University and pilot-line laboratories that make chips, sensors and optical parts on 200 mm wafers need to etch fine, deep structures in silicon, oxide and metals, one wafer at a time. They need a single-wafer inductively coupled plasma etcher with a biased wafer electrode and a vacuum load lock, so that the reactor stays clean and under vacuum between wafers.

One operator loads a wafer by hand and watches it through a window. The gases include chlorine and SF6, so a leak must never reach the room. The same person must be able to open the reactor fully from above for wiping, without a hoist. The unit must stay on its feet if its high-vacuum pump seizes at full speed.

We build 30 a year. The control rack, backing pumps and chiller stand apart. They supply:

- 13.56 MHz power on N connectors: 1200 W for the plasma, 600 W for the bias
- one 230 V, 16 A line
- air at 5 to 7 bar, nitrogen at 3 to 5 bar, helium at 2 bar, water at 4 bar
- heat transfer oil in 6 mm tube, 3 l/min
- backing vacuum on KF40 and KF25 flanges
- process gas on 1/4 inch face seals, and an 80 mm extraction duct

| Target | Limit |
|---|---|
| Size when closed, hoses aside | 800 wide, 1750 deep, 1600 high |
| Mass, dry | 350 kg |
| Pressure at 100 sccm of gas | adjustable from 0.003 to 0.1 mbar |
| Base pressure | 5 x 10^-6 mbar |
| Electrode temperature | -10 to 225 °C |
| Lid shut to wafer on electrode | 3 minutes |
| Opened reactor | whole bore clear from above |
| Cost of parts and assembly | EUR 90,000 |

# The design

**1. What the gas flow and the load cases ask**

- 100 sccm is 1.7 mbar l/s. At 0.003 mbar the reactor needs 1.7 / 0.003 = 570 l/s at its own wall, after all losses.
- A turbopump of the size this needs can put about 12 kN m into its flange when it seizes. I take this figure as the worst load on the frame.
- Everything above the wafer weighs about 30 kg and has to come off.

**2. Lock, reactor and pump in one line**

The lock stands in front, the reactor in the middle and the pump behind, with the gas box beside the pump. The alternative is a pump hung under the reactor. Throttle and pump take 605 mm from the reactor's wall, and the reactor's underside is only 682 mm above the floor. The electrode's drives and matching unit need that room too. The line costs depth, and 1576 mm stays within the limit.

**3. A pump of 1360 l/s behind a DN 200 throttle**

I estimate 1900 l/s for port and line. With the pump that leaves 1 / (1/1360 + 1/1900) = 790 l/s, or 0.0021 mbar. A 700 l/s pump on the same line would leave 510 l/s and stand at 0.0033 mbar, which misses the target. A 199 mm disc turning in a 200 mm bore sets the pressure. Shut, it should pass about 12 l/s, which gives 0.14 mbar.

**4. A reactor milled from one ingot**

The block is 420 x 420 x 500 mm with a 374 mm bore. That is about 32 dm³ of metal: 85 kg in aluminium 5083, but 250 kg in steel, which would use up most of the mass limit. A thin welded steel chamber would be light, but each port needs a welded flange that is machined again afterwards. A casting needs a pattern, and may be porous, for 30 pieces a year. The milled block has no welds to leak.

**5. A flat window under three spirals**

Three water-cooled copper spirals, 120 degrees apart, lie over a 15 mm alumina window. Air loads the window to about 1.21 x 0.1 x (165/15)² = 15 MPa, which is low for alumina; the stress from the plasma's heat comes on top and must still be worked out. A vented quartz plate below takes the plasma's wear and no air load. A coil round a ceramic tube would need a large tube with a seal at each end.

**6. Lifting the source, then swinging it**

A bought 2000 N column lifts the source 140 mm, and the operator swings it 90 degrees. Its centre then stands 475 mm from the bore's axis, so 475 - 208 - 187 = 80 mm stays free between flange and bore. A rear hinge would need a counterbalance of 30 x 9.81 x 0.21 = 62 N m and would meet the O-ring at its rear edge first. The knuckle floats 8 mm on its pin, so the source seats by its own weight and is centred by a cone.

**7. An electrode that is hot, live and in vacuum**

- Body and base are brazed 6061 with an oil channel of five turns and three 400 W heaters.
- The electrode stands on a 20 mm quartz ring. PEEK would creep here under the clamping load at 225 °C.
- Six spring stacks keep the clamping force while the parts grow.
- Helium carries heat from the wafer. At 12 mbar it lifts with 1200 Pa x 0.0275 m² = 33 N. The clamp gives 245 N at 5 bar, less 90 N of air on its two bellows.

**8. A folding arm keeps the lock short**

Two 120 mm links carry the wafer 400 mm. A straight slide would need its 400 mm stroke behind the wafer and make the unit almost 2 m deep. Toothed belts of 2:1 and 1:2 keep the fork straight, so one air vane actuator drives all three joints. The lid slopes 6.5 degrees to save volume; I estimate that 8 litres remain. A 160 mm window in the lid shows the wafer.

**9. A gate that does not rub its seal**

A plain slide would drag its O-ring over the slit's edge for every wafer. Here the plate rises clear of the wall. In the last 13 mm, rollers on 8 degree ramps press it 13 x tan 8° = 1.8 mm straight onto its seat.

**10. The path of a pump crash**

The frame is 40 mm steel tube on 80 mm sills. The front and rear top rails and the cross sills have 3 mm walls, the rest 1.5 mm. Reactor bolts 300 mm apart take 12 / 0.3 / 2 = 20 kN each. Steel bushes lead it into both walls of the rails. Four floor anchors, 540 mm apart, take 11 kN each.

**11. Chlorine in an extracted box**

The gas lines are 316L with metal face seals, in an extracted box. From the box to the reactor the gas runs in one bent tube, below the room's pressure, so a leak there draws air in. All gas valves are normally closed. Door, extraction and the reactor's vacuum must agree before gas flows. The chlorine line has a valve at its inlet and a nitrogen purge.

**Making it at 30 a year**

- Milled: reactor, lock, gate and pivot parts. Seats that belong together in one piece are cut in one set-up.
- Turned: flanges, rings, drum, rods and bushes. Hole circles are mostly drilled in jigs.
- Laser-cut, some also folded: panels, sheet plates and the media shelf.
- Sawn tube and profile: frame (welded, powder-coated) and gas box (plug-in corners).
- Alumina: window, rings and lift pins are ground after firing; screw caps and insulating sleeves stay as fired.
- Bellows: stamped diaphragms, edge-welded.

**Bought**

Turbopump, lifting column, air cylinders, vane actuator, valves, gauges, flow controllers, bias matching unit, vacuum capacitors, heaters, bearings, belts and seals.

**Order of assembly**

1. Weld, level and anchor the frame; bolt on the reactor.
2. Build the electrode with its drives; lower it in from above.
3. Add RF can and matching unit from below, then gauges, throttle and pump.
4. Join gate, arm and lock; claw them to the reactor; fit the lid.
5. Build the source; mount the column; join source and pivot with the pin, and set both on the column.
6. Fit controls, media shelf, gas box and lines; leak-test.
7. Close panels and skirt.

**Check against the brief**

- Size: met. 688 x 1576 x 1443 mm, of 800 x 1750 x 1600, over viewport, screw heads and extraction spigot. The opened source reaches about 330 mm past the left side, which must be kept free.
- Mass: met on paper. My budget was 270 kg; the pieces with wiring add up to about 316 kg of the 350 allowed. Stronger posts will add to that, so the first unit must be weighed.
- Pressure range: 0.0021 to 0.14 mbar by estimate; to be tested.
- Base pressure: to be tested.
- Electrode temperature: laid out for -20 to 250 °C; to be tested. The oil runs 25 K under the set point, so the chiller must reach -35 °C for the brief's -10 °C; whether it does is a question to the buyer. At 25 W/K the oil carries off 625 W. The bias alone can bring 600 W, so the plasma's whole heat has to be added up before release.
- Loading time: to be tested. The movements take about 16 s; pumping has the rest.
- Opened reactor: met, once the gas ring is lifted out; its 360 mm opening is narrower than the bore. The seat switch on the reactor's top then comes nearest, 29 mm outside the bore's edge. Venting takes about ten minutes after the pump has run down.
- Pump crash: not met yet, and still to be tested. The posts and the welds at the ends of rails and sills must be worked out for it before release; the model has nothing yet to strengthen them. Between a lifted reactor bolt and the nearest post, a rail takes about 20 kN on its two side walls. With 1.5 mm walls that would be 20,000 / (2 x 40 x 1.5) = 167 MPa of shear, above the 136 MPa or so at which S235 yields, and the rail would bend there; its 3 mm walls see 83 MPa, with bending not yet included. 11 kN at an anchor, 176 mm from the middle post, would bend cross sills of 1.5 mm at up to 260 MPa, and S235 yields at 235; with 3 mm they see 140 MPa. The thicker walls cost about 6 kg. The M10 reactor bolts see 20 kN / 58 mm² = 345 MPa and are of class 70, which yields at 450 MPa. The buyer has yet to confirm that the floor holds 11 kN at each anchor.
- Supplies: met. 2100 W is 9.1 A at 230 V, of 16 A, and the connectors are those listed.
- Gas tightness: to be tested.
- Cost: not costed. Quotes and shop hours must be set against the EUR 90,000 before release. Air drives, standard flanges, bought modules and parts without moulds or patterns serve it.
- Service: a new gate O-ring means taking off skirt, bonnet and gate drive. I accept that for a short, closed gate housing.

design.py (build123d, millimetres) builds the pieces and their assembly, and ends with product, the parts list, where each made piece names the folder of its shop programs. Its other words: bodies: what moves as one, the first standing still; joins: how the copies of a body hold; joints: a tree, each at 0 in the pose drawn; stops: copies that meet at the end of a range; loops: pins that close a linkage; couples: gears, screws, belts and cables; followers: pushed along until they touch; springs: their two ends; order: each copy with the way it comes from, and how far; show: about six seconds of the product at work; yearly: how many are made in a year; spec: the ratings, loads, sizes and flows of such a product; turn: leaves its place by turning; drives: what moves each axis; tools: tool points with their payload; harnesses: wires and cables with their ends, holds and runs, cut to length. Part 1 of 12:

FILE: design.py
"""Single-wafer ICP-RIE plasma etcher with vacuum load lock: the reactor unit.

Origin on the floor under the reactor's axis; the load lock points to -y.
Each module lists its pieces with their places, then draws them.
"""
import re
from math import acos, asin, cos, degrees, pi, radians, sin, sqrt, tan

from build123d import *


# ---- Frame
X_LEFT, X_RIGHT = -450, 210
Y_FRONT, Y_BACK, Y_TAIL = -210, 210, 840
TUBE, SILL, TUBE_R = 40, 80, 2
TUBE_WALL, HEAVY_WALL, VENT_D = 1.5, 3, 4  # the heavy wall is for the rails and cross sills that take the turbo's crash torque
Z_FRAME, Z_TOP = 32, 652
Z_SILL, Z_RAIL = Z_FRAME + SILL, Z_TOP - TUBE
XL, XM, XR = X_LEFT + TUBE / 2, -214, X_RIGHT - TUBE / 2  # axes of the left, middle and right posts
YF, YB, YT = Y_FRONT + TUBE / 2, Y_BACK - TUBE / 2, Y_TAIL - TUBE / 2
X_MID = (XL + XR) / 2
SPAN_X, SPAN_Y, SPAN_TAIL, SPAN_Z = XR - XL - TUBE, YB - YF - TUBE, YT - YB - TUBE, Z_RAIL - Z_SILL
BAY_NARROW, BAY_WIDE = XM - XL - TUBE, XR - XM - TUBE
SHEET, PANEL_GAP, DECK = 1.5, 1.5, 3
PANEL_INSET, PANEL_ROW, PANEL_ROW_LOW = 14, 205, 38  # screws: from the post, and from the panel's middle
TAB = (24, 20, 5)
FOOT_D, FOOT_X, FOOT_Y, FOOT_PLATE = 56, 229, 9.5, (267, 58, 5)
FOOT_BUSH_D, FOOT_BUSH_L = 14, 15
PLINTH, PAD, BOX_PAD = 30, 4, 5
PLINTH_COVER_H = 46
RAIL_BUSH_D = 22  # the turbo's crash torque, 12 kN m, puts 20 kN on each of two reactor bolts
GUSSET, GUSSET_TIP, Z_GUSSET = (90, 120, 10), 5, Z_FRAME + TUBE_R  # one in each corner under the reactor, welded to both sills
ANCHOR_AT, ANCHOR_D, ANCHOR_H, ANCHOR_NUT = (20, 34), 12, 58, 10.8  # 540 apart, each of the four floor anchors takes 11 kN of that torque, up or down
PLATE_H, PLATE_T = 370, 4  # the controls' mounting plate
Z_DECK = Z_TOP + DECK
TRAY, Z_TRAY, TRAY_TABS = (SPAN_X - 4, SPAN_Y - 4, 25), 65, 90  # it slides out to the left, and bares the anchors

# ---- Reactor
BLOCK, BLOCK_H = 420, 500
HALF = BLOCK / 2
Z_BLOCK = Z_TOP + PLINTH
Z_SOURCE = Z_BLOCK + BLOCK_H
BORE, LEDGE, LEDGE_BORE = 374, 20, 290
SLIT_W, SLIT_H, SLIT_R = 222, 32, 5  # slit 200 low
Z_SLIT, Z_PORTS, Z_PUMP = 1048, 1085, 870
Z_GAS = 1145
GAS_RING_D, GAS_RING_BORE, GAS_RING_H, GAS_HOLES = 380, 360, 50, 12
GAS_RING_STEP, GAS_RING_LAND, LEAD_IN = 1, 7, 3  # the lower seal has a smaller seat, and passes the inlet untouched; each seat has a lead-in of 18 degrees
SEAL_WEB = 3.9  # KF and ISO centring rings
KF = {16: (30, 17.2, 20, 16, 38.1), 25: (40, 26.2, 28, 24, 48), 40: (55, 41.2, 44.5, 39, 62)}  # ISO 2861: rim, recess, tube, bore, bolt circle
KF_RIM, KF_RECESS, KF_TAPER, KF_CLAMP, KF_NECK = 3, 2.5, 15, 13, 42
ISO_D, ISO_T, ISO_RECESS, ISO_RECESS_H, ISO_CIRCLE, ISO_BOLTS = 285, 16, 213, 4.5, 260, 12  # ISO-F 200
NOSE, NUT_REACH, GASKET, WELD_END, GAS_TUBE, GAS_BORE = 15.7, 12, 0.7, 28, 6.35, 4.6  # face seal 1/4
NOSE_THREAD, NOSE_PITCH = 14.29, 1.411  # 9/16-18
SQUEEZED, GROOVE_W = 0.76, 1.3  # depth and width of an O-ring's groove, in cords
HOT_GROOVE_W = 1.5  # the same width for FFKM, which swells with the electrode's heat
DOVETAIL, DOVETAIL_ANGLE, DOVETAIL_ENTRY = {3.5: 6.2, 4: 7}, 60, 0.5  # the groove's floor for each cord, its flanks, and the cutter's room in its entry hole
REGISTER, REGISTER_PLAY, DOWEL_D, DOWEL_L = 2, 0.1, 8, 24  # the steps and pins that centre round pieces in each other

# ---- Pump line
SPOOL_D, SPOOL_WALL, SPOOL_FRONT, SPOOL_REAR = 220, 5, 115, 71
THROTTLE_D, THROTTLE_BORE, THROTTLE_W, THROTTLE_FLAT = 260, 200, 50, 122
Y_SPOOL = HALF + SEAL_WEB
Y_THROTTLE = Y_SPOOL + ISO_T + SPOOL_FRONT + THROTTLE_W / 2
Y_SPOOL_END = Y_THROTTLE + THROTTLE_W / 2 + SPOOL_REAR + ISO_T
Y_TURBO = Y_SPOOL_END + SEAL_WEB
TURBO_D, TURBO_MOTOR_D, TURBO_BODY, TURBO_L, FORELINE = 265, 200, 195, 329, (130, 265)
Y_CRADLE, Z_CRADLE = 620, 722

# ---- Electrode
WAFER_D, WAFER_T = 200, 0.725  # SEMI M1
FLOOR_D, FLOOR_T, FLOOR_CIRCLE = 350, 20, 310
FLOOR_SCREW_SEAT = 7  # sunk no deeper, so that the tapped holes end well short of the flange's vacuum side
PEDESTAL_D, PEDESTAL_BORE, PEDESTAL_H, PEDESTAL_FOOT, PEDESTAL_WALL, PEDESTAL_REGISTER = 180, 136, 212, 20, 3, 140
DISH_T, DISH_BORE, INSULATOR_T, BASE_T, BODY_T, CHUCK_T, CHUCK_STEP = 14, 100, 20, 16, 42, 12, 6
ELECTRODE_D, CHUCK_D, DARK_SPACE, SHIELD_D = 220, 196, 2, 232
Z_FLOOR = Z_BLOCK + LEDGE
Z_PEDESTAL = Z_FLOOR + FLOOR_T
Z_DISH = Z_PEDESTAL + PEDESTAL_H
Z_INSULATOR = Z_DISH + DISH_T
Z_BASE = Z_INSULATOR + INSULATOR_T
Z_BODY = Z_BASE + BASE_T
Z_CHUCK = Z_BODY + BODY_T
Z_WAFER = Z_CHUCK + CHUCK_T
THIRDS = (90, 210, 330)  # pins and clamp rods leave the way in from -y free
PIN_R, PIN_D, PIN_L, PIN_STROKE, SPIDER_T, Z_SPIDER = 50, 3, 37, 20, 6, 998
GUIDE_R, GUIDE_D, GUIDE_L, GUIDE_HOLE = 42, 4, 35, 4.2  # one arm of the spider slides on a dowel, which keeps the pins within 0.14 degrees of the chuck's holes
CLAMP_R, CLAMP_BORE, CLAMP_T, CLAMP_LIP, CLAMP_STROKE, PUSH_R = 140, 195, 8, 2, 35, 108
Z_CLAMP, CLAMP_SPARE = Z_WAFER, 5  # the ring lands on the wafer, or on the empty chuck's rim, with this much of the cylinder's stroke left
Z_LIFT_RING, LIFT_RING_T = 730, 12
SERVICE_R, SERVICE_D, SERVICE_BORE = 39, 8, 6
CHANNEL_R, CHANNEL_PITCH, CHANNEL_TURNS, CHANNEL_W, CHANNEL_H = 98, 8, 5, 5, 18  # the coolant's turns, from the rim inward
RUNNER_W, RUNNER_H, CHANNEL_END = 10, 7, 10  # the ways from the tubes pass under the spider's room; the turns double back this many degrees short of the inlet's
COVER_BORE, SLEEVE_BORE, LIP_GROOVE, HELIUM_GROOVE, SPIDER_ROOM = CHUCK_D + 1.2, 5.5, 2, 0.3, Z_SPIDER - 2 - Z_BODY
RF_ANGLE, HELIUM_ANGLE, PROBE_ANGLE, COOLANT_ANGLES, HEATER_ANGLES = 0, 330, 70, (180, 210), (30, 150, 270)
Z_TUBE_END = 672
CAN_D, CAN_WALL, CAN_FLANGE, Z_CAN = 280, 2, 4, 560
HATCH_ANGLE, HATCH_LAP, HATCH_SILL, HATCH_GAP = 45, 6, 17, 4  # half of the opening and the cover's lap, in degrees; each one's distance from floor and flange
BIAS_MATCH = (180, 180, 140)

# ---- Bellows feedthroughs and air cylinders
ROD_D, BUSH_D, BUSH_L, PILLAR_D, PILLAR_STUD, PILLAR_FLATS, FLATS_AT = 12, 16, 10, 12, 8.5, 10, (18, 28)
BUSH_PLAY = 0.2  # pressing in and 250 C close a PEEK bush by 0.15
FEED_D, FEED_T, FEED_CIRCLE, BELLOWS_D, BELLOWS_BORE, COLLAR_T = 48, 8, 40, 30, 18, 9
COLLAR_FLATS = 27  # a spanner holds each rod here while its threads are tightened, so that no torque passes the bellows
CLAMP_BELLOWS, PIN_BELLOWS, GATE_BELLOWS = 67, 42, 38
BELLOWS_PLY, BELLOWS_FOLDS = 0.1, {"clamp": (45, 60), "pins": (30, 40), "gate": (66, 88)}  # edge-welded diaphragms: pairs, free length
WELD_LIP, LIP_NECK, LIP_NECK_D = 0.5, 3, 26  # an undercut leaves a thin lip, to which the bellows' last diaphragm is welded
FEED_L = FEED_T + LIP_NECK
CYLINDERS = {16: (29, 35, 8, 18, 4, 4), 25: (40, 39, 10, 26, 5, 6), 32: (47, 44, 12, 32.5, 6, 8)}  # ISO 21287: side, length less stroke, rod, hole pitch, hole and rod threads
RUN = 0.06  # play of a running fit
TIGHT, SHRUNK, SEATED, PINNED = 0.05, 0.09, 0.01, 0.02  # interference of a press fit, a shrink fit, a bearing seat and a dowel pin

# ---- Source, heights above the reactor
FLANGE_D, FLANGE_T, STEP_D, STEP_H = 416, 20, 374, 39
RING_TOP, NECK_D, NECK_H, COLLAR_D, COLLAR_TOP = 56, 368, 5, 378, 97
DRUM_D, DRUM_TOP, DRUM_LID, PORT_D, PORT_H = 376, 243, 8, 70, 9
DRUM_BORE, SPIGOT_D, SPIGOT_H, COLLAR_FLANGE = 360, 370, 18, 10
QUARTZ_D, QUARTZ_T, QUARTZ_SEAT, WINDOW_D, WINDOW_T, WINDOW_SEAT, SUPPORT_T, RING_BORE = 300, 6, 22, 330, 15, 29, 3, 312
SPIRAL_D, SPIRAL_WALL, SPIRAL_START, SPIRAL_PITCH, SPIRAL_ARCS, SPIRAL_BEND, SPIRAL_LEG = 6, 1, 35, 30, 4, 12, 50
SPIRAL_STRAIGHT, HUB_D, HUB_BORE, HUB_FLOOR = 10, 64, 56, 6
MATCH_W, MATCH_H, MATCH_LOW, Y_MATCH_REAR = 270, 180, 44, 320
Y_MATCH, MATCH_WALL, X_BULKHEAD, MATCH_VENT = 196, 6, 60, 3.5

# ---- Source lift
X_COLUMN, Y_COLUMN = -308, -113
STAGES, STAGE_TOPS, STAGE_CHAMFER, WIPER = (128, 112, 96), (1043, 1119, 1259), 10, 6
COLUMN_PLATE, COLUMN_PLATE_T, COLUMN_HOLES = 154, 10, 66
Z_ADAPTER = STAGE_TOPS[2] + COLUMN_PLATE_T
Z_PIVOT = Z_ADAPTER + COLUMN_PLATE_T
X_PIVOT, Y_PIVOT, PIVOT_W, PIVOT_D = -310, -130, 90, 20
PIVOT_BACK, PIVOT_THROAT, KNUCKLE_THROAT, KNUCKLE_END = -74, -46, 20, 50
PIVOT_FLANGE_W, PIVOT_FLANGE_T, PIVOT_BASE_H, POST_H, JAW = 120, 17, 46, 117, 20
KNUCKLE_H, KNUCKLE_SOLE, ARM_H, X_ARM_END = 88, 8, 80, -73
Z_POST = Z_PIVOT + PIVOT_BASE_H
Z_KNUCKLE = Z_POST + 1
FLOAT = Z_POST + POST_H - JAW - Z_KNUCKLE - KNUCKLE_H  # the knuckle slides this far on its pin, so that the source seats by its own weight
LIFT = 140  # between the column's limit switches; the lower one is set where the seated source just lifts the knuckle off its washer
SWING, STOP_R, STOP_PIN, STOP_GROOVE, KNUCKLE_BORE, ARM_DOWEL = 90, 36, 8, 5, 26, 5
BUSH_CLOSURE = 0.03  # pressing in closes a knuckle bush by this much
Z_BRACE, BRACE_T, DUCT = 1032, 20, (25, 20)
DUCT_WALL, DUCT_WAYS = 2, (725, 965)
X_COIL, Y_COIL, COIL_R, COIL_D, COIL_TURNS, COIL_PITCH = -235, -143, 5.5, 3.6, 12, 8.5

# ---- Gate valve and load lock
GATE_W, GATE_T, Z_RIM = 340, 50, 1112
Z_GATE, GATE_ROOM, GATE_STROKE, CARRIER_T = 962, 30, 60, 14
BONNET_L, BONNET_W, BONNET_T = 322, 57, 34  # O-ring and cylinder bow it 0.07 between its screws, which leaves 21% of squeeze
RAMP, RAMP_STROKE = 8, 13  # the last of the stroke presses the gate onto its seat
Y_GATE, Y_LOCK = Y_FRONT - GATE_T / 2, Y_FRONT - GATE_T
Y_GATE_ROD = Y_GATE - CARRIER_T / 2
CLAW_X, CLAW_GROOVE, CLAW_LIP, CLAW_H = 67, 5, 8, 14
LOCK_W, LOCK_L, NOSE_R, SHOULDER_R, TAPER, SLOPE = 350, 440, 100, 60, 30, 6.5
Z_LOCK, LOCK_FLOOR, LOCK_WALL, LID_SEAL_INSET = 990, 20, 25, 17
LID_T, HINGE_Y, HINGE_T, HINGE_W, HINGE_DROP = 20, -12, 10, 24, 54
LID_OPEN, HINGE_PIN, HINGE_PLAY, HINGE_RELIEF = 70, 8, 0.3, HINGE_Y - HINGE_W / 2 - 4
HINGE_FLOAT = 1  # the pins rise in their eyes, so that the lid lies flat on its O-ring before the pump draws it down
Y_SIGHT, SIGHT_D, SIGHT_RING_D, SIGHT_RING_T, SIGHT_CIRCLE = -150, 160, 228, 12, 202
GLASS_D, GLASS_T, GLASS_SEAT, CUSHION_T = 180, 12, 11, 1
Y_HANDLE, HANDLE_L, HANDLE_W, HANDLE_H, HANDLE_HOLES = -385, 150, 24, 41, 132
BALL_D, BALL_OUT, BALL_ON_BODY, BALL_ON_LID = 10, 14, (-49, -13), (-194, 14)
SKIRT_T, Z_SKIRT, SKIRT_H, STRIP_W, SKIRT_PITCH = 1, 457, 546, 15, 152
SKIRT_BAR = (12, 15, 501)

# ---- Transfer arm
LINK, STROKE, FORK_REACH = 120, 400, 250
Y_SHOULDER = -FORK_REACH - STROKE / 2
ARM_ANGLE = degrees(asin(STROKE / 4 / LINK))
BAND_PITCH, BAND_CORD, BAND_T, BAND_W = 2.032, 0.254, 0.6, 4  # ISO 5296 MXL; the cords run this far over the pulley's tips
TEETH = {"Shoulder pulley": 86, "Elbow hub": 43, "Elbow pulley": 31, "Wrist pulley": 62}
SHOULDER_PULLEY, ELBOW_HUB, ELBOW_PULLEY, WRIST_PULLEY = (round(n * BAND_PITCH / pi - 2 * BAND_CORD, 2) for n in TEETH.values())
TOOTH_GAP, TOOTH_ROOT, TOOTH_H = 1.34, 0.84, 0.69  # ISO 5294
SHOULDER_NECK = 56
SHOULDER_HOLE = SHOULDER_NECK + 0.2
Z_UPPER, UPPER_H, Z_HUB, Z_FORE, FORE_T, Z_FORK, FORK_FLOOR = 1012, 22, 1021.5, 1035, 7, 1050, 3

# ---- Gas box
BOX_X, BOX_Y, BOX_Z = (-440, -240), (265, Y_TAIL), (Z_SILL + BOX_PAD, 1020)
PROFILE, SHEET_SET = 20, 1.5
PROFILE_CORE, SLOT_DEPTH = 10, 4
BOX_MID = tuple(sum(span) / 2 for span in (BOX_X, BOX_Y, BOX_Z))
BOX_OPEN = tuple(b - a - 2 * PROFILE for a, b in (BOX_X, BOX_Y, BOX_Z))
GRIP, GRIP_Y, Z_GRIP = (102, 38), 135, 926
Y_BEACON, BEACON_D, BEACON_H, Y_BLANK, BLANK_D = 550, 56, 63, 716, 104
EXTRACTION_D, Z_EXTRACTION, GAS_LINES, LINE_PITCH = 80, 840, 4, 60
Z_LINES = [BOX_MID[2] + (k - (GAS_LINES - 1) / 2) * LINE_PITCH for k in range(GAS_LINES)]

# ---- Media shelf under the pump
SHELF_X, SHELF_Y, SHELF_H, Z_SHELF = (-228, -24), (250, 810), 22, 486.5
SHELF_ARM, SHELF_ARM_HOLES = (204, TUBE, 6), (78, 190)
LANE_PITCH, Z_LANES, TIE_PITCH = 27, 490, 70
LANES = {name: -179 + k * LANE_PITCH for k, name in enumerate(("air", "nitrogen", "bus", "Capacitance gauge", "turbo", "foreline", "throttle", "Penning gauge"))}
TIE_ROWS = [300 + k * TIE_PITCH for k in range(5)]
G18, G38 = (9.73, 0.907), (16.66, 1.337)  # ISO 228 pipe threads: diameter, pitch

# ---- Materials and finishes
STEEL, SS, SS316 = "mild steel S235", "stainless steel 304", "stainless steel 316L"
AL, AL_SHEET, AL_PROFILE, AL_INGOT = "aluminium 6061-T6", "aluminium 5052-H32", "aluminium 6063-T6", "aluminium 5083"
ALUMINA, COPPER, BRONZE = "ceramic Al2O3", "copper", "bronze CuSn12"
GREY, PALE, MATT, BLACK = "#c6c5cb paint", "#dddde1 paint", "#c2c1c7 paint", "black plastic"
BRIGHT, INOX, IVORY, TAN, ZINC = "aluminium", "stainless steel", "#f1ecdc plastic", "#b9a583 plastic", "zinc steel"
ANODISED, HARD_ANODISED = "#c2c1c7 matt anodised", "#8d8b86 matt anodised"

CLEARANCE = {3: 3.4, 4: 4.5, 5: 5.5, 6: 6.6, 8: 9, 10: 11, 12: 13.5}
PITCH = {3: 0.5, 4: 0.7, 5: 0.8, 6: 1, 8: 1.25, 10: 1.5, 12: 1.75}
RELIEF, RELIEF_D = 2, {4: 2.9, 6: 4.4, 8: 6}  # DIN 76 undercuts
CAP_HEAD = {3: (5.5, 2.5), 4: (7, 3), 5: (8.5, 4), 6: (10, 5), 8: (13, 6), 10: (16, 8)}  # ISO 4762: head, key
M8_OUT = 8  # a sensor socket stands this far out
PX, NX, PY, NY, UP, DOWN = (1, 0, 0), (-1, 0, 0), (0, 1, 0), (0, -1, 0), (0, 0, 1), (0, 0, -1)
CUT, KEEP = Mode.SUBTRACT, Mode.INTERSECT
SIDES = (-1, 1)
FLIP = Rot(180, 0, 0)


# ======================================================================== Parts list and places
PIECES, PLACES, BODIES = {}, {}, {"frame": []}
USES = {}  # by use: the standard part, and the copies of it that serve there
HEADS = {"ISO4762": "cap", "ISO7380": "button", "ISO10642": "countersunk", "ISO4026": "set"}


def enter(name, entry, places, body):
    """Adds copies to a line of the parts list. body: what carries them, or one name a copy."""
    first = len(PLACES.setdefault(name, []))
    PIECES[name] = entry
    PLACES[name] += [places] if isinstance(places, Location) else list(places)
    for k, copy in enumerate(added := every(name)[first:]):
        BODIES.setdefault(body if isinstance(body, str) else body[k], []).append(copy)
    return added


def made(name, material, finish, places, body="frame", **more):
    enter(name, {"folder": re.sub(r"\W+", "_", name.lower()), "material": material, "finish": finish, **more}, places, body)


def bought(name, what, places, body="frame", **more):
    return enter(name, {"bought": what, **more}, places, body)


def common(use, line, what, places, body="frame", **more):
    """A standard part that serves in several places has one line of the parts list."""
    added = bought(line, what, places, body, **more)
    USES[use], PLACES[use] = (what, added), PLACES[line][-len(added):]


def screws(use, what, places, body="frame", vented=False):
    """All screws of one size share a line of the parts list. Those in vacuum are drilled through, so that their blind holes pump out."""
    (standard, size), (d, length) = what.split(), numbers(what)
    more = {"material": SS316, "threads": thread(d, -0.62 * d * (standard == "ISO10642"), -length, male=True)} if vented else {"material": SS}
    line = f"{'vented ' * vented}{HEADS[standard]} screw ".capitalize() + size
    common(use, line, "vented screw " * vented + what, places, body, finish=INOX, **more)


def nuts(use, what, places, body="frame"):
    common(use, f"Nut {what.split()[-1]}", what, places, body, material=SS, finish=INOX)


def lock_nuts(use, d, places, pitch=1.5, height=5):
    common(use, f"Lock nut M{d}", f"lock nut M{d} x {pitch}", places, material="brass", finish="chrome", grams=d / 4, threads=thread(d, 0, height, pitch=pitch))


def dowels(use, places, body="frame"):
    common(use, "Dowel pin", f"ISO2338 {DOWEL_D}x{DOWEL_L}", places, body)


def clinch_nuts(use, places):
    common(use, "Clinch nut", "self-clinching nut, thread 4, for a hole of 5.4", places, material=SS, finish=INOX, grams=0.7, threads=thread(4, -2, 1.4))


def proximity_switch(use, place, body="frame"):
    common(use, "Proximity switch", "inductive switch, smooth barrel 6.5 x 30, range 2 on all metals, two wires, 24 V", place, body, material=SS, finish=INOX, grams=6)


def small_grommets(use, places):
    common(use, "Small grommet", "grommet 4 for a hole of 8", places, material="rubber EPDM", finish="black rubber", grams=0.5)


def small_glands(use, places):
    common(use, "Small gland", "GLAND M12", places, finish=BLACK)


def bulkhead_unions(use, places, body="frame"):
    common(use, "Bulkhead union", "push-in bulkhead union for hose 6", places, body, material="brass", finish="chrome", grams=30, threads=thread(14, 0, -20, male=True, pitch=1))


def valve_elbows(use, places):
    common(use, "Valve elbow", "push-in swivel elbow for hose 4, thread 5", places, material="PBT-GF30", finish=BLACK, grams=3, threads=thread(5, 0, -4, male=True))


def seals(name, what, places, body="frame", rubber="FKM"):
    """O-rings; each place lies on the face that holds the groove, z out of that face."""
    cord = numbers(what)[-1]
    bought(name, what, [p * Pos(0, 0, -SQUEEZED * cord / 2) for p in places], body, material=f"rubber {rubber}", finish="black rubber")


def numbers(what):
    return [float(n) for n in re.findall(r"[\d.]+", what.split()[-1])]


def listed(copy):
    """The parts list's name for one copy, which may be numbered within its use."""
    use, _, k = copy.rpartition("-")
    return USES[use][1][int(k) - 1] if use in USES else copy


def every(*names):
    """The copies of these pieces, or the standard parts for these uses; the name of one copy stands for itself."""
    return [c for n in names for c in (USES[n][1] if n in USES else [f"{n}-{k + 1}" for k in range(len(PLACES[n]))] if n in PLACES else [listed(n)])]


def copies(name, shape):
    return [place * shape for place in PLACES[name]]


def facing(point, way, x=None):
    """A place whose z points along way; on an upright face its y points up."""
    return Plane(point, x or (PX if way[2] else (-way[1], way[0], 0)), way).location


def spots(place, points):
    return [place * Pos(*p) for p in points]


def polar(r, angle):
    return r * cos(radians(angle)), r * sin(radians(angle))


def circle(d, count, start=0):
    return [polar(d / 2, start + 360 * k / count) for k in range(count)]


def corners(x, y):
    return [(i * x, j * y) for j in SIDES for i in SIDES]


def radial(r, z, angles):
    return [facing((*polar(r, a), z), (*polar(1, a), 0)) for a in angles]


def level(z):
    return Pos(0, 0, z)


def threads_at(places, d, z0, z1, male=False, pitch=None):
    return [{"male": male, "d": d, "pitch": pitch or PITCH[d], "from": list((p * level(z0)).position), "to": list((p * level(z1)).position)} for p in places]


def thread(d, z0, z1, at=((0, 0),), male=False, pitch=None):
    return threads_at(spots(Location(), at), d, z0, z1, male, pitch)


def pipe_threads(places, size, length, male=False):
    return threads_at(places, size[0], 0, -length, male, size[1])


def nose_threads(tips, male=True):
    """Face seal 1/4: the thread behind each male tip, or in the nut over it."""
    return threads_at(tips, NOSE_THREAD, -4.8, -NOSE if male else -NUT_REACH, male, NOSE_PITCH)


# ======================================================================== Features
def block(x, y, z, mode=Mode.ADD):
    """A box; each size is a span (from, to), or a width about 0."""
    spans = [sorted(s) if isinstance(s, tuple) else (-s / 2, s / 2) for s in (x, y, z)]
    with Locations(tuple(a for a, _ in spans)):
        Box(*(b - a for a, b in spans), align=Align.MIN, mode=mode)


def disc(d, z0, z1, at=((0, 0),), mode=Mode.ADD):
    """Cylinders from z0 to z1 at each point or place."""
    with Locations(*[(p if isinstance(p, Location) else Pos(*p)) * level((z0 + z1) / 2) for p in at]):
        Cylinder(d / 2, abs(z1 - z0), mode=mode)


def bore(d, z0, z1, at=((0, 0),)):
    disc(d, z0, z1, at, CUT)


def ring(outer, inner, z0, z1):
    disc(outer, z0, z1)
    bore(inner, z0, z1)


def stud(d, shoulder, tip):
    """A threaded end, undercut at its shoulder."""
    disc(RELIEF_D[d], shoulder, tip)
    disc(d, shoulder + (RELIEF if tip > shoulder else -RELIEF), tip)


def outline(points):
    """A closed outline; a third number rounds that corner."""
    with BuildSketch() as s:
        with BuildLine():
            Polyline(*[p[:2] for p in points], close=True)
        make_face()
        for x, y, r in (p for p in points if len(p) == 3):
            fillet(s.vertices().sort_by_distance((x, y, 0))[0], r)
    return s.sketch


def rounded(w, h, r, at=(0, 0)):
    with BuildSketch() as s:
        with Locations(at):
            SlotOverall(w, h) if 2 * r == h else RectangleRounded(w, h, r)
    return s.sketch


def octagon(side, corner):
    a, b = side / 2, side / 2 - corner
    return outline([(b, -a), (a, -b), (a, b), (b, a), (-b, a), (-a, b), (-a, -b), (-b, -a)])


def channel(width, height):
    """A sheet folded to a U that stands on y = 0."""
    x = width / 2
    return outline([(-x, height), (-x, 0, 2 * SHEET), (x, 0, 2 * SHEET), (x, height), (x - SHEET, height), (x - SHEET, SHEET, SHEET), (SHEET - x, SHEET, SHEET), (SHEET - x, height)])


def pear(d0, d1, length):
    """The outline round two circles that lie length apart on x."""
    turn = 90 - degrees(asin((d0 - d1) / 2 / length))
    (x0, y0), (x1, y1) = polar(d0 / 2, turn), polar(d1 / 2, turn)
    with BuildSketch() as s:
        with BuildLine():
            ThreePointArc((x0, y0), (-d0 / 2, 0), (x0, -y0))
            Line((x0, -y0), (length + x1, -y1))
            ThreePointArc((length + x1, -y1), (length + d1 / 2, 0), (length + x1, y1))
            Line((length + x1, y1), (x0, y0))
        make_face()
    return s.sketch


def prism(sketch, start, end, on=Plane.XY, mode=Mode.ADD):
    extrude(on.offset(start) * sketch, end - start, dir=on.z_dir, mode=mode)


def turned(profile, mode=Mode.ADD, at=Location()):
    """A profile of (radius, z) revolved about the z of a place."""
    revolve(at * (Plane.XZ * outline(profile)), Axis.Z.located(at), mode=mode)


def swept(path, d, inner=0):
    with BuildSketch(Plane(path @ 0, z_dir=path % 0)) as s:
        Circle(d / 2)
        if inner:
            Circle(inner / 2, mode=CUT)
    sweep(s.sketch, path)


def route(points, radius):
    """A centre line that bends at each point between its ends."""
    with BuildLine() as run:
        FilletPolyline(*points, radius=radius)
    return run.wire()


def bent(path, d, inner=0):
    """Rod or tube along a centre line."""
    with BuildPart() as p:
        swept(path, d, inner)
    return p.part


def seen_from(piece, other):
    """The places of other in the coordinates of piece."""
    back = PLACES[piece][0].inverse()
    return [back * p for p in PLACES[other]]


def holes(piece, clear=(), tap=(), sunk=None, spare=None):
    """Screw holes: clear ones (countersunk for such heads), tapped ones that run spare past the tip, and counterbores {screw: depth}."""
    for name in (*clear, *(sunk or {}), *tap):
        kind, (d, length), at = USES[name][0].split()[-2], numbers(USES[name][0]), seen_from(piece, name)
        if name in tap:
            bore(d, -length - (spare or max(3, 3.5 * PITCH[d])), 0, at)
            continue
        bore(CLEARANCE[d], -length, 0.5, at)
        if kind == "ISO10642":
            with Locations(*[p * level(0.5) for p in at]):
                Cone(d / 2, 1.12 * d + 0.5, 0.62 * d + 0.5, align=(Align.CENTER, Align.CENTER, Align.MAX), mode=CUT)
        elif name not in clear:
            bore(CAP_HEAD[d][0] + 1, 0, sunk[name], at)


def groove_depth(seal):
    return SQUEEZED * numbers(PIECES[seal]["bought"])[-1]


def groove(piece, seal, copy=0):
    """The groove of a round O-ring, which lies against the inner wall."""
    inner, cord = numbers(PIECES[seal]["bought"])
    width = HOT_GROOVE_W if "FFKM" in PIECES[seal]["material"] else GROOVE_W
    r, w, h = inner / 2, width * cord, SQUEEZED * cord / 2
    turned([(r, -h), (r + w, -h), (r + w, h), (r, h)], CUT, seen_from(piece, seal)[copy])


def track_groove(piece, seal, path):
    """The grooves of an O-ring that is laid along path(grown)."""
    cord = numbers(PIECES[seal]["bought"])[-1]
    band = path((GROOVE_W - 0.5) * cord) - path(-cord / 2)
    for at in seen_from(piece, seal):
        prism(band, -SQUEEZED * cord / 2, SQUEEZED * cord / 2, Plane(at), CUT)


def dovetail(piece, seal, path):
    """A dovetail groove's centre line on its floor, the place on it where the cutter enters, its width and its depth."""
    cord, line = numbers(PIECES[seal]["bought"])[-1], path(0).face().outer_wire()
    floor = seen_from(piece, seal)[0] * level(-SQUEEZED * cord / 2)
    return floor * line, floor * Pos(line.edges().sort_by(Axis.X)[0] @ 0.5), DOVETAIL[cord], SQUEEZED * cord


def dovetail_groove(piece, seal, path):
    """Keeps the O-ring of a joint that opens for every wafer; the entry hole vents it, and lets a pick get under the ring."""
    line, entry, width, depth = dovetail(piece, seal, path)
    lip = width / 2 - depth / tan(radians(DOVETAIL_ANGLE))
    flanks = outline([(0, -width / 2), (depth, -lip), (depth + 1, -lip), (depth + 1, lip), (depth, lip), (0, width / 2)])
    sweep(Plane(line @ 0, entry.z_axis.direction, line % 0) * flanks, line, mode=CUT)
    bore(width + DOVETAIL_ENTRY, 0, depth + 1, [entry])


def track_seal(seal, path):
    with BuildPart() as p:
        swept(path(0).face().outer_wire(), numbers(PIECES[seal]["bought"])[-1])
    return p.part


def plain_ring(outer, inner, length):
    with BuildPart() as p:
        ring(outer, inner, 0, length)
    return p.part


def plain_disc(d, length):
    with BuildPart() as p:
        disc(d, 0, length)
    return p.part


def drilled_plate(piece, x, y, thick, **screw_holes):
    with BuildPart() as p:
        block(x, y, (0, thick))
        holes(piece, **screw_holes)
    return p.part


# ======================================================================== Standard parts
def hexagon(flats):
    return outline(circle(flats / cos(radians(30)), 6))


def make_screw(name):
    what = PIECES[name]["bought"]
    kind, (d, length) = what.split()[-2], numbers(what)
    head, key = CAP_HEAD[d]
    shank = [(0, -length), (0.4 * d, -length), (d / 2, 0.1 * d - length)]
    with BuildPart() as p:
        if kind == "ISO4762":
            turned([*shank, (d / 2, 0), (head / 2, 0), (head / 2, 0.9 * d), (head / 2 - 0.1 * d, d), (0, d)])
            prism(hexagon(key), 0.45 * d, d, mode=CUT)
        elif kind == "ISO7380":
            turned([*shank, (d / 2, 0), (0.95 * d, 0), (0.95 * d, 0.1 * d), (0.62 * d, 0.55 * d, 0.45 * d), (0, 0.55 * d)])
            prism(hexagon(0.6 * d), 0.15 * d, d, mode=CUT)
        elif kind == "ISO10642":
            turned([*shank, (d / 2, -0.62 * d), (1.12 * d, 0), (0, 0)])
            prism(hexagon(0.6 * d), -0.45 * d, 0, mode=CUT)
        else:
            turned([*shank, (d / 2, 0), (0, 0)])
            prism(hexagon(d / 2), -0.6 * d, 0, mode=CUT)
        if "vented" in what:
            bore(d / 4, -length, d)
    return p.part


def nut(d, flats, height):
    with BuildPart() as p:
        prism(hexagon(flats), 0, height)
        bore(d, 0, height)
    return p.part


def m8_sockets(mouths):
    disc(8, -M8_OUT, 0, mouths)
    bore(6, 1 - M8_OUT, 0, mouths)


def make_o_ring(name):
    inner, cord = numbers(PIECES[name]["bought"])
    with BuildPart() as p:
        Torus((inner + cord) / 2, cord / 2)
    return p.part


def make_dowel(name):
    d, length = numbers(PIECES[name]["bought"])
    with BuildPart() as p:
        turned([(0, 0), (d / 2 - 0.25, 0), (d / 2, 1), (d / 2, length - 1), (d / 2 - 0.25, length), (0, length)])
    return p.part


def cylinder_ports(size, stroke):
    side, length = CYLINDERS[size][:2]
    return [facing((0, side / 2, z), PY) for z in (-10, 4.5 - length - stroke)]


def air_cylinder(name, size, stroke, place, body, reach, grams, grade=""):
    """A compact cylinder: its face at z = 0, its rod's end at reach."""
    pitch, hole, rod_thread = CYLINDERS[size][3:]
    what = f"compact air cylinder ISO 21287 {size} x {stroke} with two reed switches{grade}"
    bought(f"{name} cylinder", what, place, finish=MATT, material=AL, grams=0.8 * grams,
           threads=thread(hole, 0, -14, corners(pitch / 2, pitch / 2)) + threads_at(cylinder_ports(size, stroke), 5, 0, -5))
    bought(f"{name} piston", what, place, body, finish=INOX, material=SS, grams=0.2 * grams, threads=thread(rod_thread, reach, reach - 12))


def cylinder_case(size, stroke):
    side, length, rod, pitch, hole, _ = CYLINDERS[size]
    with BuildPart() as p:
        prism(rounded(side, side, 4), -length - stroke, 0)
        bore(size, -26 - stroke, -16)
        bore(rod + RUN, -16, 0)
        bore(hole, -14, 0, corners(pitch / 2, pitch / 2))
        bore(5, -5, 0, cylinder_ports(size, stroke))
    return p.part


def cylinder_piston(size, out, reach):
    rod, rod_thread = CYLINDERS[size][2], CYLINDERS[size][5]
    with BuildPart() as p:
        disc(size - RUN, -26 - out, -16 - out)
        disc(rod, -16 - out, reach)
        bore(rod_thread, reach - 12, reach)
        for s in SIDES:
            block((s * (rod - 1) / 2, s * rod), rod, (reach - 5, reach), CUT)  # spanner flats
    return p.part


def bearing(name, what, places, inner, outer):
    bought(f"{name} inner ring", what, places, inner, finish=INOX)
    bought(f"{name} outer ring", what, places, outer, finish=INOX)


# ======================================================================== Frame
Z_PANEL = (Z_SILL + Z_RAIL) / 2
X_BEARER = BOX_X[1] - PROFILE / 2
BOX_FIXINGS = [(x, BOX_MID[1] + y) for x in (XL, X_BEARER) for y in (-210, 210)]
BAYS = {  # outer face, width of the opening, upper row of screws
    "Front panel": (facing(((XL + XM) / 2, Y_FRONT, Z_PANEL), NY), BAY_NARROW, PANEL_ROW),
    "Wide front panel": (facing(((XM + XR) / 2, Y_FRONT, Z_PANEL), NY), BAY_WIDE, PANEL_ROW_LOW),
    "left": (facing((X_LEFT, 0, Z_PANEL), NX), SPAN_Y, PANEL_ROW),
    "right": (facing((X_RIGHT, 0, Z_PANEL), PX), SPAN_Y, PANEL_ROW),
    "Rear panel": (facing(((XL + XM) / 2, Y_BACK, Z_PANEL), PY), BAY_NARROW, PANEL_ROW),
    "Service panel": (facing(((XM + XR) / 2, Y_BACK, Z_PANEL), PY), BAY_WIDE, PANEL_ROW),
}
ELECTRICS = facing((XM - TUBE / 2 - SHEET, 0, Z_PANEL), NX)  # face of the mounting plate
COLUMN = Pos(X_COLUMN, Y_COLUMN, 0)
COLUMN_BOLTS = corners(COLUMN_HOLES, COLUMN_HOLES)
REACTOR_BOLTS = corners(150, YB)


def bay_fixings(face, width, upper, lower=-PANEL_ROW):
    """The four screws of a panel; each one's x points at its post."""
    return [face * Pos(s * (width / 2 - PANEL_INSET), y) * Rot(0, 0, 90 - 90 * s) for s in SIDES for y in (lower, upper)]


PANEL_FIXINGS = [p for bay in BAYS.values() for p in bay_fixings(*bay)]
PLATE_FIXINGS = bay_fixings(ELECTRICS, SPAN_Y, PLATE_H / 2 - 15, 15 - PLATE_H / 2)
FEET = [Pos(X_MID + s * FOOT_X, y, 0) * Rot(0, 0, 90 - 90 * s) for y in (YF + FOOT_Y, YT - FOOT_Y) for s in SIDES]
Z_SILLS, Z_RAILS = Z_FRAME + SILL / 2, Z_RAIL + TUBE / 2
GUSSETS = [facing((X_MID - i * SPAN_X / 2, -j * SPAN_Y / 2, Z_GUSSET + GUSSET[2] / 2), (0, 0, i * j), (i, 0, 0)) * level(-GUSSET[2] / 2) for i, j in corners(-1, -1)]
ANCHORS = [tuple((g * Pos(*ANCHOR_AT)).position)[:2] for g in GUSSETS]

made("Corner post", STEEL, GREY, [Pos(x, y, Z_FRAME) for y in (YF, YB) for x in (XL, XR)])
made("Middle post", STEEL, GREY, [Pos(XM, y, Z_SILL) for y in (YF, YB)])
made("Tail post", STEEL, GREY, [Pos(x, YT, Z_FRAME) for x in (XL, XR)])
made("Cross sill", STEEL, GREY, [Pos(X_MID, y, Z_SILLS) * Rot(0, 0, turn) for y, turn in ((YF, 0), (YB, 0), (YT, 180))])
made("Side sill", STEEL, GREY, [Pos(x, 0, Z_SILLS) for x in (XL, XR)])
made("Tail sill", STEEL, GREY, [Pos(x, (YB + YT) / 2, Z_SILLS) for x in (XL, XR, X_BEARER)])
made("Front rail", STEEL, GREY, Pos(X_MID, YF, Z_RAILS))
made("Rear rail", STEEL, GREY, Pos(X_MID, YB, Z_RAILS))
made("Side rail", STEEL, GREY, [Pos(x, 0, Z_RAILS) for x in (XL, XR, XM)])
made("Pump beam", STEEL, GREY, Pos((X_BEARER + XR) / 2, Y_CRADLE, Z_SILL - TUBE / 2))
made("Pump post", STEEL, GREY, Pos(0, Y_CRADLE, Z_SILL))
made("Pump seat", STEEL, GREY, Pos(0, Y_CRADLE, Z_CRADLE - PAD))
made("Column seat", STEEL, GREY, Pos((XL + XM) / 2, Y_COLUMN + COLUMN_HOLES, Z_TOP - 10))
made("Column bush", STEEL, GREY, spots(COLUMN * level(Z_RAIL), COLUMN_BOLTS[:2]))
made("Rail bush", STEEL, GREY, spots(level(Z_RAIL), REACTOR_BOLTS))
made("Post cap", STEEL, GREY, [Pos(XL, YF, Z_TOP - PAD), Pos(XL, YB, Z_TOP - PAD) * Rot(0, 0, 180)])
made("Foot plate", STEEL, GREY, [f * level(Z_FRAME - FOOT_PLATE[2]) for f in FEET])
made("Foot bush", STEEL, GREY, PLACES["Foot plate"], threads=thread(10, 0, FOOT_BUSH_L))
made("Box pad", STEEL, GREY, spots(level(Z_SILL), BOX_FIXINGS))
made("Panel tab", STEEL, GREY, [p * level(-SHEET - TAB[2]) for p in PANEL_FIXINGS] + [p * level(-PLATE_T - TAB[2]) for p in PLATE_FIXINGS]
     + bay_fixings(Pos(X_MID, 0, Z_TRAY - TAB[2]), SPAN_X, TRAY_TABS, -TRAY_TABS))
made("Drip tray", AL_SHEET, BRIGHT, Pos(X_MID, 0, Z_TRAY))
for _name in ("Front panel", "Wide front panel", "Rear panel", "Service panel"):
    made(_name, AL_SHEET, GREY, BAYS[_name][0] * level(-SHEET))
made("Side panel", AL_SHEET, GREY, [BAYS[side][0] * level(-SHEET) for side in ("left", "right")])
made("Deck", AL_SHEET, GREY, Pos(X_LEFT, 0, Z_TOP))
made("Plinth bar", AL, ANODISED, [Pos(0, y, Z_TOP) for y in (YF, YB)])
made("Plinth cover", AL_SHEET, GREY, [facing((s * HALF, 0, Z_DECK), (s, 0, 0)) for s in SIDES])
small_grommets("Plinth grommet", [p * Pos(115, 14, SHEET / 2) * FLIP for p in PLACES["Plinth cover"]])
screws("Plinth cover screw", "ISO7380 M4x8", [p * Pos(s * 80, PLINTH_COVER_H - 9, SHEET) for p in PLACES["Plinth cover"] for s in SIDES])
bought("Levelling foot", "levelling foot 56 with M10 x 50 spindle", FEET,
       material=STEEL, finish=BLACK, grams=90, threads=thread(10, 24, 70, male=True))
made("Anchor gusset", STEEL, GREY, GUSSETS)
# once the frame is level, each stud is screwed down into its sleeve in the floor, and two nuts lock the gusset on it; drawn from the floor up
bought("Anchor stud", "anchor stud M12 A4-70 for a bonded floor sleeve", spots(Location(), ANCHORS), material=SS316, finish=INOX, grams=45, threads=thread(ANCHOR_D, 0, ANCHOR_H, male=True))
nuts("Anchor nut", "ISO4032 M12", [p for z in (-ANCHOR_NUT, GUSSET[2]) for p in spots(level(Z_GUSSET + z), ANCHORS)])
bought("Tube plug", "ribbed plug for square tube 40 x 1.5", [Pos(x, YT, Z_SILL) for x in (XL, XR)], material="LDPE", finish="light grey plastic", grams=10)
screws("Panel screw", "ISO7380 M5x10", PANEL_FIXINGS)
screws("Deck screw", "ISO10642 M4x8", [Pos(XL, s * 180, Z_DECK) for s in SIDES])
common("Reactor bolt", "Class 70 cap screw M10x90", "ISO4762 M10x90", spots(level(Z_RAIL) * FLIP, REACTOR_BOLTS), material=SS, finish=INOX)  # 345 MPa in a crash; class 70 yields at 450


def box_tube(on, height, start, end, wall=TUBE_WALL):
    prism(rounded(TUBE, height, TUBE_R) - rounded(TUBE - 2 * wall, height - 2 * wall, max(TUBE_R - wall, 0.5)), start, end, on)


def post(length, vented=True):
    with BuildPart() as p:
        box_tube(Plane.XY, TUBE, 0, length)
        if vented:
            bore(VENT_D, 0, TUBE, [facing((0, 0, SILL + TUBE), PY)])  # lets the hot air out in welding
    return p.part


def beam(on, height, length):
    with BuildPart() as p:
        box_tube(on, height, -length / 2, length / 2)
        bore(VENT_D, -height, 0)
    return p.part


def make_corner_post():
    return post(Z_TOP - Z_FRAME)


def make_middle_post():
    return post(SPAN_Z)


def make_tail_post():
    return post(SILL, vented=False)


def make_pump_post():
    return post(Z_CRADLE - PAD - Z_SILL)


def make_side_sill():
    return beam(Plane.XZ, SILL, SPAN_Y)


def make_side_rail():
    return beam(Plane.XZ, TUBE, SPAN_Y)


def make_pump_beam():
    return beam(Plane.YZ, TUBE, XR - X_BEARER - TUBE)


def make_cross_sill():
    with BuildPart() as p:
        box_tube(Plane.YZ, SILL, -SPAN_X / 2, SPAN_X / 2, HEAVY_WALL)
        bore(FOOT_BUSH_D + 0.2, -SILL / 2, 0, [(s * FOOT_X, FOOT_Y) for s in SIDES])
    return p.part


def make_tail_sill():
    with BuildPart() as p:
        box_tube(Plane.XZ, SILL, -SPAN_TAIL / 2, SPAN_TAIL / 2)
        bore(CLEARANCE[5], -PROFILE - SILL / 2, 0, seen_from("Tail sill", "Box screw"))
    return p.part


def top_rail(piece):
    box_tube(Plane.YZ, TUBE, -SPAN_X / 2, SPAN_X / 2, HEAVY_WALL)
    bore(RAIL_BUSH_D, 0, TUBE, seen_from(piece, "Rail bush"))


def make_front_rail():
    with BuildPart() as p:
        top_rail("Front rail")
        bore(14, 0, TUBE, seen_from("Front rail", "Column bush"))  # grazes the rear side wall, and leaves 2 of its 3
    return p.part


def make_rear_rail():
    with BuildPart() as p:
        top_rail("Rear rail")
    return p.part


def make_column_bush():
    with BuildPart() as p:
        disc(14, 0, TUBE)
        holes("Column bush", tap=["Column screw"])
    return p.part


def make_rail_bush():  # welded into both walls of the rail
    return plain_ring(RAIL_BUSH_D - 0.1, CLEARANCE[10], TUBE)


def make_column_seat():
    return drilled_plate("Column seat", BAY_NARROW, 30, 10, tap=["Column screw"])


def make_pump_seat():
    return drilled_plate("Pump seat", 110, 50, PAD, clear=["Cradle screw"])


def make_box_pad():
    return drilled_plate("Box pad", PROFILE, TUBE, BOX_PAD, tap=["Box screw"])


def make_post_cap():
    with BuildPart() as p:
        prism(rounded(TUBE - 2 * TUBE_WALL, TUBE - 2 * TUBE_WALL, TUBE_R), 0, PAD)
        holes("Post cap", tap=["Deck screw"])
    return p.part


def make_foot_plate():
    length, width, thick = FOOT_PLATE
    end = SPAN_X / 2 - FOOT_X
    with BuildPart() as p:
        block((end - length, end), width, (0, thick))
        bore(FOOT_BUSH_D + 0.1, 0, thick)
    return p.part


def make_foot_bush():
    return plain_ring(FOOT_BUSH_D, 10, FOOT_BUSH_L)


def make_panel_tab():
    return drilled_plate("Panel tab", (PANEL_INSET - TAB[0], PANEL_INSET), TAB[1], TAB[2], tap=["Panel screw"])


def panel_blank(piece, width):
    prism(rounded(width - 2 * PANEL_GAP, SPAN_Z - 2 * PANEL_GAP, 1), 0, SHEET)
    holes(piece, clear=["Panel screw"])


def make_front_panel():
    with BuildPart() as p:
        panel_blank("Front panel", BAY_NARROW)
    return p.part


def make_wide_front_panel():
    with BuildPart() as p:
        panel_blank("Wide front panel", BAY_WIDE)
        prism(rounded(316, 80, 5, (-(XM + XR) / 2, 180)), 0, SHEET, mode=CUT)  # the lock's lines pass behind the skirt
    return p.part


def make_side_panel():
    with BuildPart() as p:
        panel_blank("Side panel", SPAN_Y)
    return p.part


def make_rear_panel():
    with BuildPart() as p:
        panel_blank("Rear panel", BAY_NARROW)
        bore(20.2, -5, 5, seen_from("Rear panel", "Conduit gland"))
        bore(12.2, -5, 5, seen_from("Rear panel", "Box gland"))
        bore(16, -5, 5, seen_from("Rear panel", "Panel grommet"))
    return p.part


def make_service_panel():
    with BuildPart() as p:
        panel_blank("Service panel", BAY_WIDE)
        with BuildSketch():
            with Locations((0, -200)), GridLocations(90, 12, 3, 5):
                SlotOverall(76, 5)
        extrude(amount=SHEET, mode=CUT)
        for name in ("Cable gland", "Control socket", "Helium controller", "Bias inlet"):
            bore(16.2, -SHEET, SHEET, seen_from("Service panel", name))
        bore(12.2, -SHEET, 0, seen_from("Service panel", "Sensor gland") + seen_from("Service panel", "Hose gland"))
        bore(14.2, -SHEET, 0, seen_from("Service panel", "Hose bulkhead"))
        bore(OIL_HOLE, -SHEET, 0, seen_from("Service panel", "Oil bulkhead"))
        bore(KF[25][0] + 2, -SHEET, 0, seen_from("Service panel", "Lock line plate"))
        prism(rounded(INLET_BODY[0] + 0.4, INLET_BODY[1] + 0.4, 2), -SHEET, 0, Plane(seen_from("Service panel", "Mains inlet")[0]), CUT)
        holes("Service panel", clear=["Line plate screw", "Mains inlet screw", "Helium screw", "Earth bolt"])
    return p.part


def make_deck():
    width = -HALF - X_LEFT
    with BuildPart() as p:
        block((0, width - 0.5), BLOCK, (0, DECK))
        block((width - DUCT[0] - 0.5, width), (Y_FRONT, Y_FRONT + DUCT[1] + 0.5), (0, DECK), CUT)
        holes("Deck", clear=["Deck screw", "Column screw"], tap=["Pipe clip screw"])
    return p.part

def make_drip_tray():  # its corners are welded tight
    length, width, height = TRAY
    with BuildPart() as p:
        for on, across, along in ((Plane.XZ, length, width), (Plane.YZ, width, length)):
            prism(channel(across, height), 2 * SHEET + 0.5 - along / 2, along / 2 - 2 * SHEET - 0.5, on)
    return p.part


def make_levelling_foot():
    r = FOOT_D / 2
    with BuildPart() as p:
        turned([(0, 0), (r, 0, 4), (r, 13, 4), (9, 19), (0, 19)])
        prism(hexagon(14), 19, 24)
        disc(10, 24, 70)
    return p.part


def make_anchor_gusset():  # the anchor stands at the centroid of its two welds
    along_x, along_y, thick = GUSSET
    with BuildPart() as p:
        prism(outline([(GUSSET_TIP, 0), (along_x, 0), (along_x, GUSSET_TIP), (GUSSET_TIP, along_y), (0, along_y), (0, GUSSET_TIP)]), 0, thick)
        bore(CLEARANCE[ANCHOR_D], 0, thick, [ANCHOR_AT])
    return p.part


def make_anchor_stud():
    return plain_disc(ANCHOR_D, ANCHOR_H)


def make_nut_m12():
    return nut(ANCHOR_D, 18, ANCHOR_NUT)


def make_tube_plug():
    inner = TUBE - 2 * TUBE_WALL
    with BuildPart() as p:
        prism(rounded(TUBE, TUBE, TUBE_R), 0, PAD)
        prism(rounded(inner, inner, 2) - rounded(inner - 4, inner - 4, 1), -12, 0)
    return p.part


def make_plinth_bar():
    return drilled_plate("Plinth bar", BLOCK, TUBE, PLINTH, clear=["Reactor bolt"])


def make_plinth_cover():  # shuts the bay between frame and reactor
    with BuildPart() as p:
        prism(rounded(SPAN_Y, PLINTH_COVER_H, 2, (0, PLINTH_COVER_H / 2)), 0, SHEET)
        bore(8, -SHEET, SHEET, seen_from("Plinth cover", "Plinth grommet"))
        holes("Plinth cover", clear=["Plinth cover screw"])
    return p.part


def make_small_grommet():
    return grommet(4, 8, SHEET)


# ======================================================================== Reactor and small ports
PORTS = {  # what sits on each KF port: size, and the wall's face
    "Viewport": (40, facing((HALF, 0, Z_PORTS), PX)),
    "Penning gauge": (40, facing((110, HALF, Z_PORTS), PY)),
    "Vacuum switch": (40, facing((0, HALF, Z_PORTS), PY)),
    "Capacitance gauge": (16, facing((-110, HALF, Z_PORTS), PY)),
    "Pirani gauge": (16, facing((-95, -340, Z_LOCK), DOWN)),
    "Vent valve": (16, facing((0, -590, Z_LOCK), DOWN)),
    "Lock pump valve": (25, facing((110, -480, Z_LOCK), DOWN)),  # so far forward that its line drops in front of the gate's bonnet
}
INSTRUMENTS = {"Penning gauge": (63, 122), "Vacuum switch": (50, 90), "Capacitance gauge": (56, 112), "Pirani gauge": (30, 102), "Vent valve": (30, 112)}  # diameter, length
POPPET_STROKE, POPPET_T, POPPET_STEM, POPPET_PISTON, PISTON_SPAN = {25: 16, 40: 22}, 6, 8, 40, (52, 60)  # the angle valves, about the crossing of their ports
PUMP_VALVE_NECK = 56
PUMP_VALVE_STEM, PUMP_VALVE_PILOT = level(PUMP_VALVE_NECK + 24), level(PUMP_VALVE_NECK + 125)
PUMP_VALVE_OUTLET = PUMP_VALVE_STEM * facing((0, -50, 0), PY)
INLET = facing((-HALF, 0, Z_GAS), NX)
PUMP_PORT = facing((0, HALF, Z_PUMP), PY)
HOIST_RINGS = [facing((s * 170, HALF, BLOCK_H - 30), PY) for s in SIDES]
INLET_T, INLET_NECK, INLET_SHOULDER = 8, 12, 12
INLET_TIP = level(INLET_SHOULDER + NOSE)
PLENUM_W, PLENUM_DEPTH, GAS_RING_PLAY = 10, 5, 0.1
PULLERS = spots(level(GAS_RING_H - 0.3), circle((GAS_RING_D + GAS_RING_BORE) / 2, 3))  # three screws draw the gas ring for cleaning

made("Reactor block", AL_INGOT, BRIGHT, level(Z_BLOCK), threads=threads_at(HOIST_RINGS, 10, 0, -25))
made("Gas ring", AL, HARD_ANODISED, level(Z_SOURCE - GAS_RING_H), threads=threads_at(PULLERS, 5, 0, -10))
made("Inlet flange", SS316, INOX, INLET, threads=nose_threads([INLET_TIP]))
seals("Inlet O-ring", "ORING 10x2.5", [INLET * FLIP])
seals("Source O-ring", "ORING 392x5", [level(Z_SOURCE)])
for _name, _what, _side in (("Lower gas O-ring", "ORING 373.6x2.5", -1), ("Upper gas O-ring", "ORING 375.6x2.5", 1)):
    bought(_name, _what, level(Z_GAS + _side * (PLENUM_W / 2 + 4)), material="rubber FKM", finish="black rubber")
screws("Inlet screw", "ISO4762 M4x16", spots(INLET * level(INLET_T), circle(30, 4, 45)))
for _size in KF:
    _faces = [face for size, face in PORTS.values() if size == _size]
    bought(f"Centring ring {_size}", f"KF{_size} centring ring with FKM O-ring", _faces, material=SS, finish=INOX, grams=_size / 2)
    bought(f"Bulkhead clamp {_size}", f"half of a KF{_size} bulkhead clamp", [f * Rot(0, 0, a) for f in _faces for a in (0, 180)], material=AL, finish=BRIGHT, grams=_size)
screws("Port screw", "ISO4762 M5x20", [p for size, face in PORTS.values() for p in spots(face * level(KF_CLAMP), circle(KF[size][4], 6, 30))])
for _name, _what, _finish, _grams in (
        ("Viewport", "KF40 viewport with RF screen", INOX, 75),
        ("Penning gauge", "cold cathode gauge KF40, 24 V 2 W", "#3b4a66 paint", 600),
        ("Vacuum switch", "Pirani and piezo gauge KF40, 0.001 to 1300 mbar, with a contact that shuts under 10 mbar, 24 V 1 W", "#3b4a66 paint", 190),
        ("Capacitance gauge", "capacitance manometer 0.1 mbar KF16, 24 V 1 W", "#3b4a66 paint", 350),
        ("Pirani gauge", "Pirani gauge KF16, 24 V 1 W", "#3b4a66 paint", 120),
        ("Vent valve", "nitrogen vent valve KF16, normally closed, 24 V 2.5 W", MATT, 200),
        ("Lock pump valve", "soft-pump angle valve KF25 with long inlet and spring-return air cylinder, normally closed", MATT, 500)):
    bought(_name, _what, PORTS[_name][1] * level(SEAL_WEB), material=SS, finish=_finish, grams=_grams)
PIECES["Lock pump valve"]["threads"] = threads_at([PUMP_VALVE_PILOT], 5, 0, -5)
bought("Lock valve poppet", PIECES["Lock pump valve"]["bought"], PLACES["Lock pump valve"][0] * PUMP_VALVE_STEM, "lock poppet", material=SS, finish=INOX, grams=100)
bought("Viewport glass", PIECES["Viewport"]["bought"], PLACES["Viewport"][0] * level(14), material="glass", finish="clear", grams=12)


def kf_ports(piece, names):
    for name in names:
        size, face = PORTS[name]
        at = [PLACES[piece][0].inverse() * face]
        bore(KF[size][1], -KF_RECESS, 0, at)
        bore(KF[size][3], -90 if piece == "Reactor block" else -LOCK_FLOOR, 0, at)
    holes(piece, tap=["Port screw"])


def slit(grown=0):
    return rounded(SLIT_W + 2 * grown, SLIT_H + 2 * grown, SLIT_R + grown)
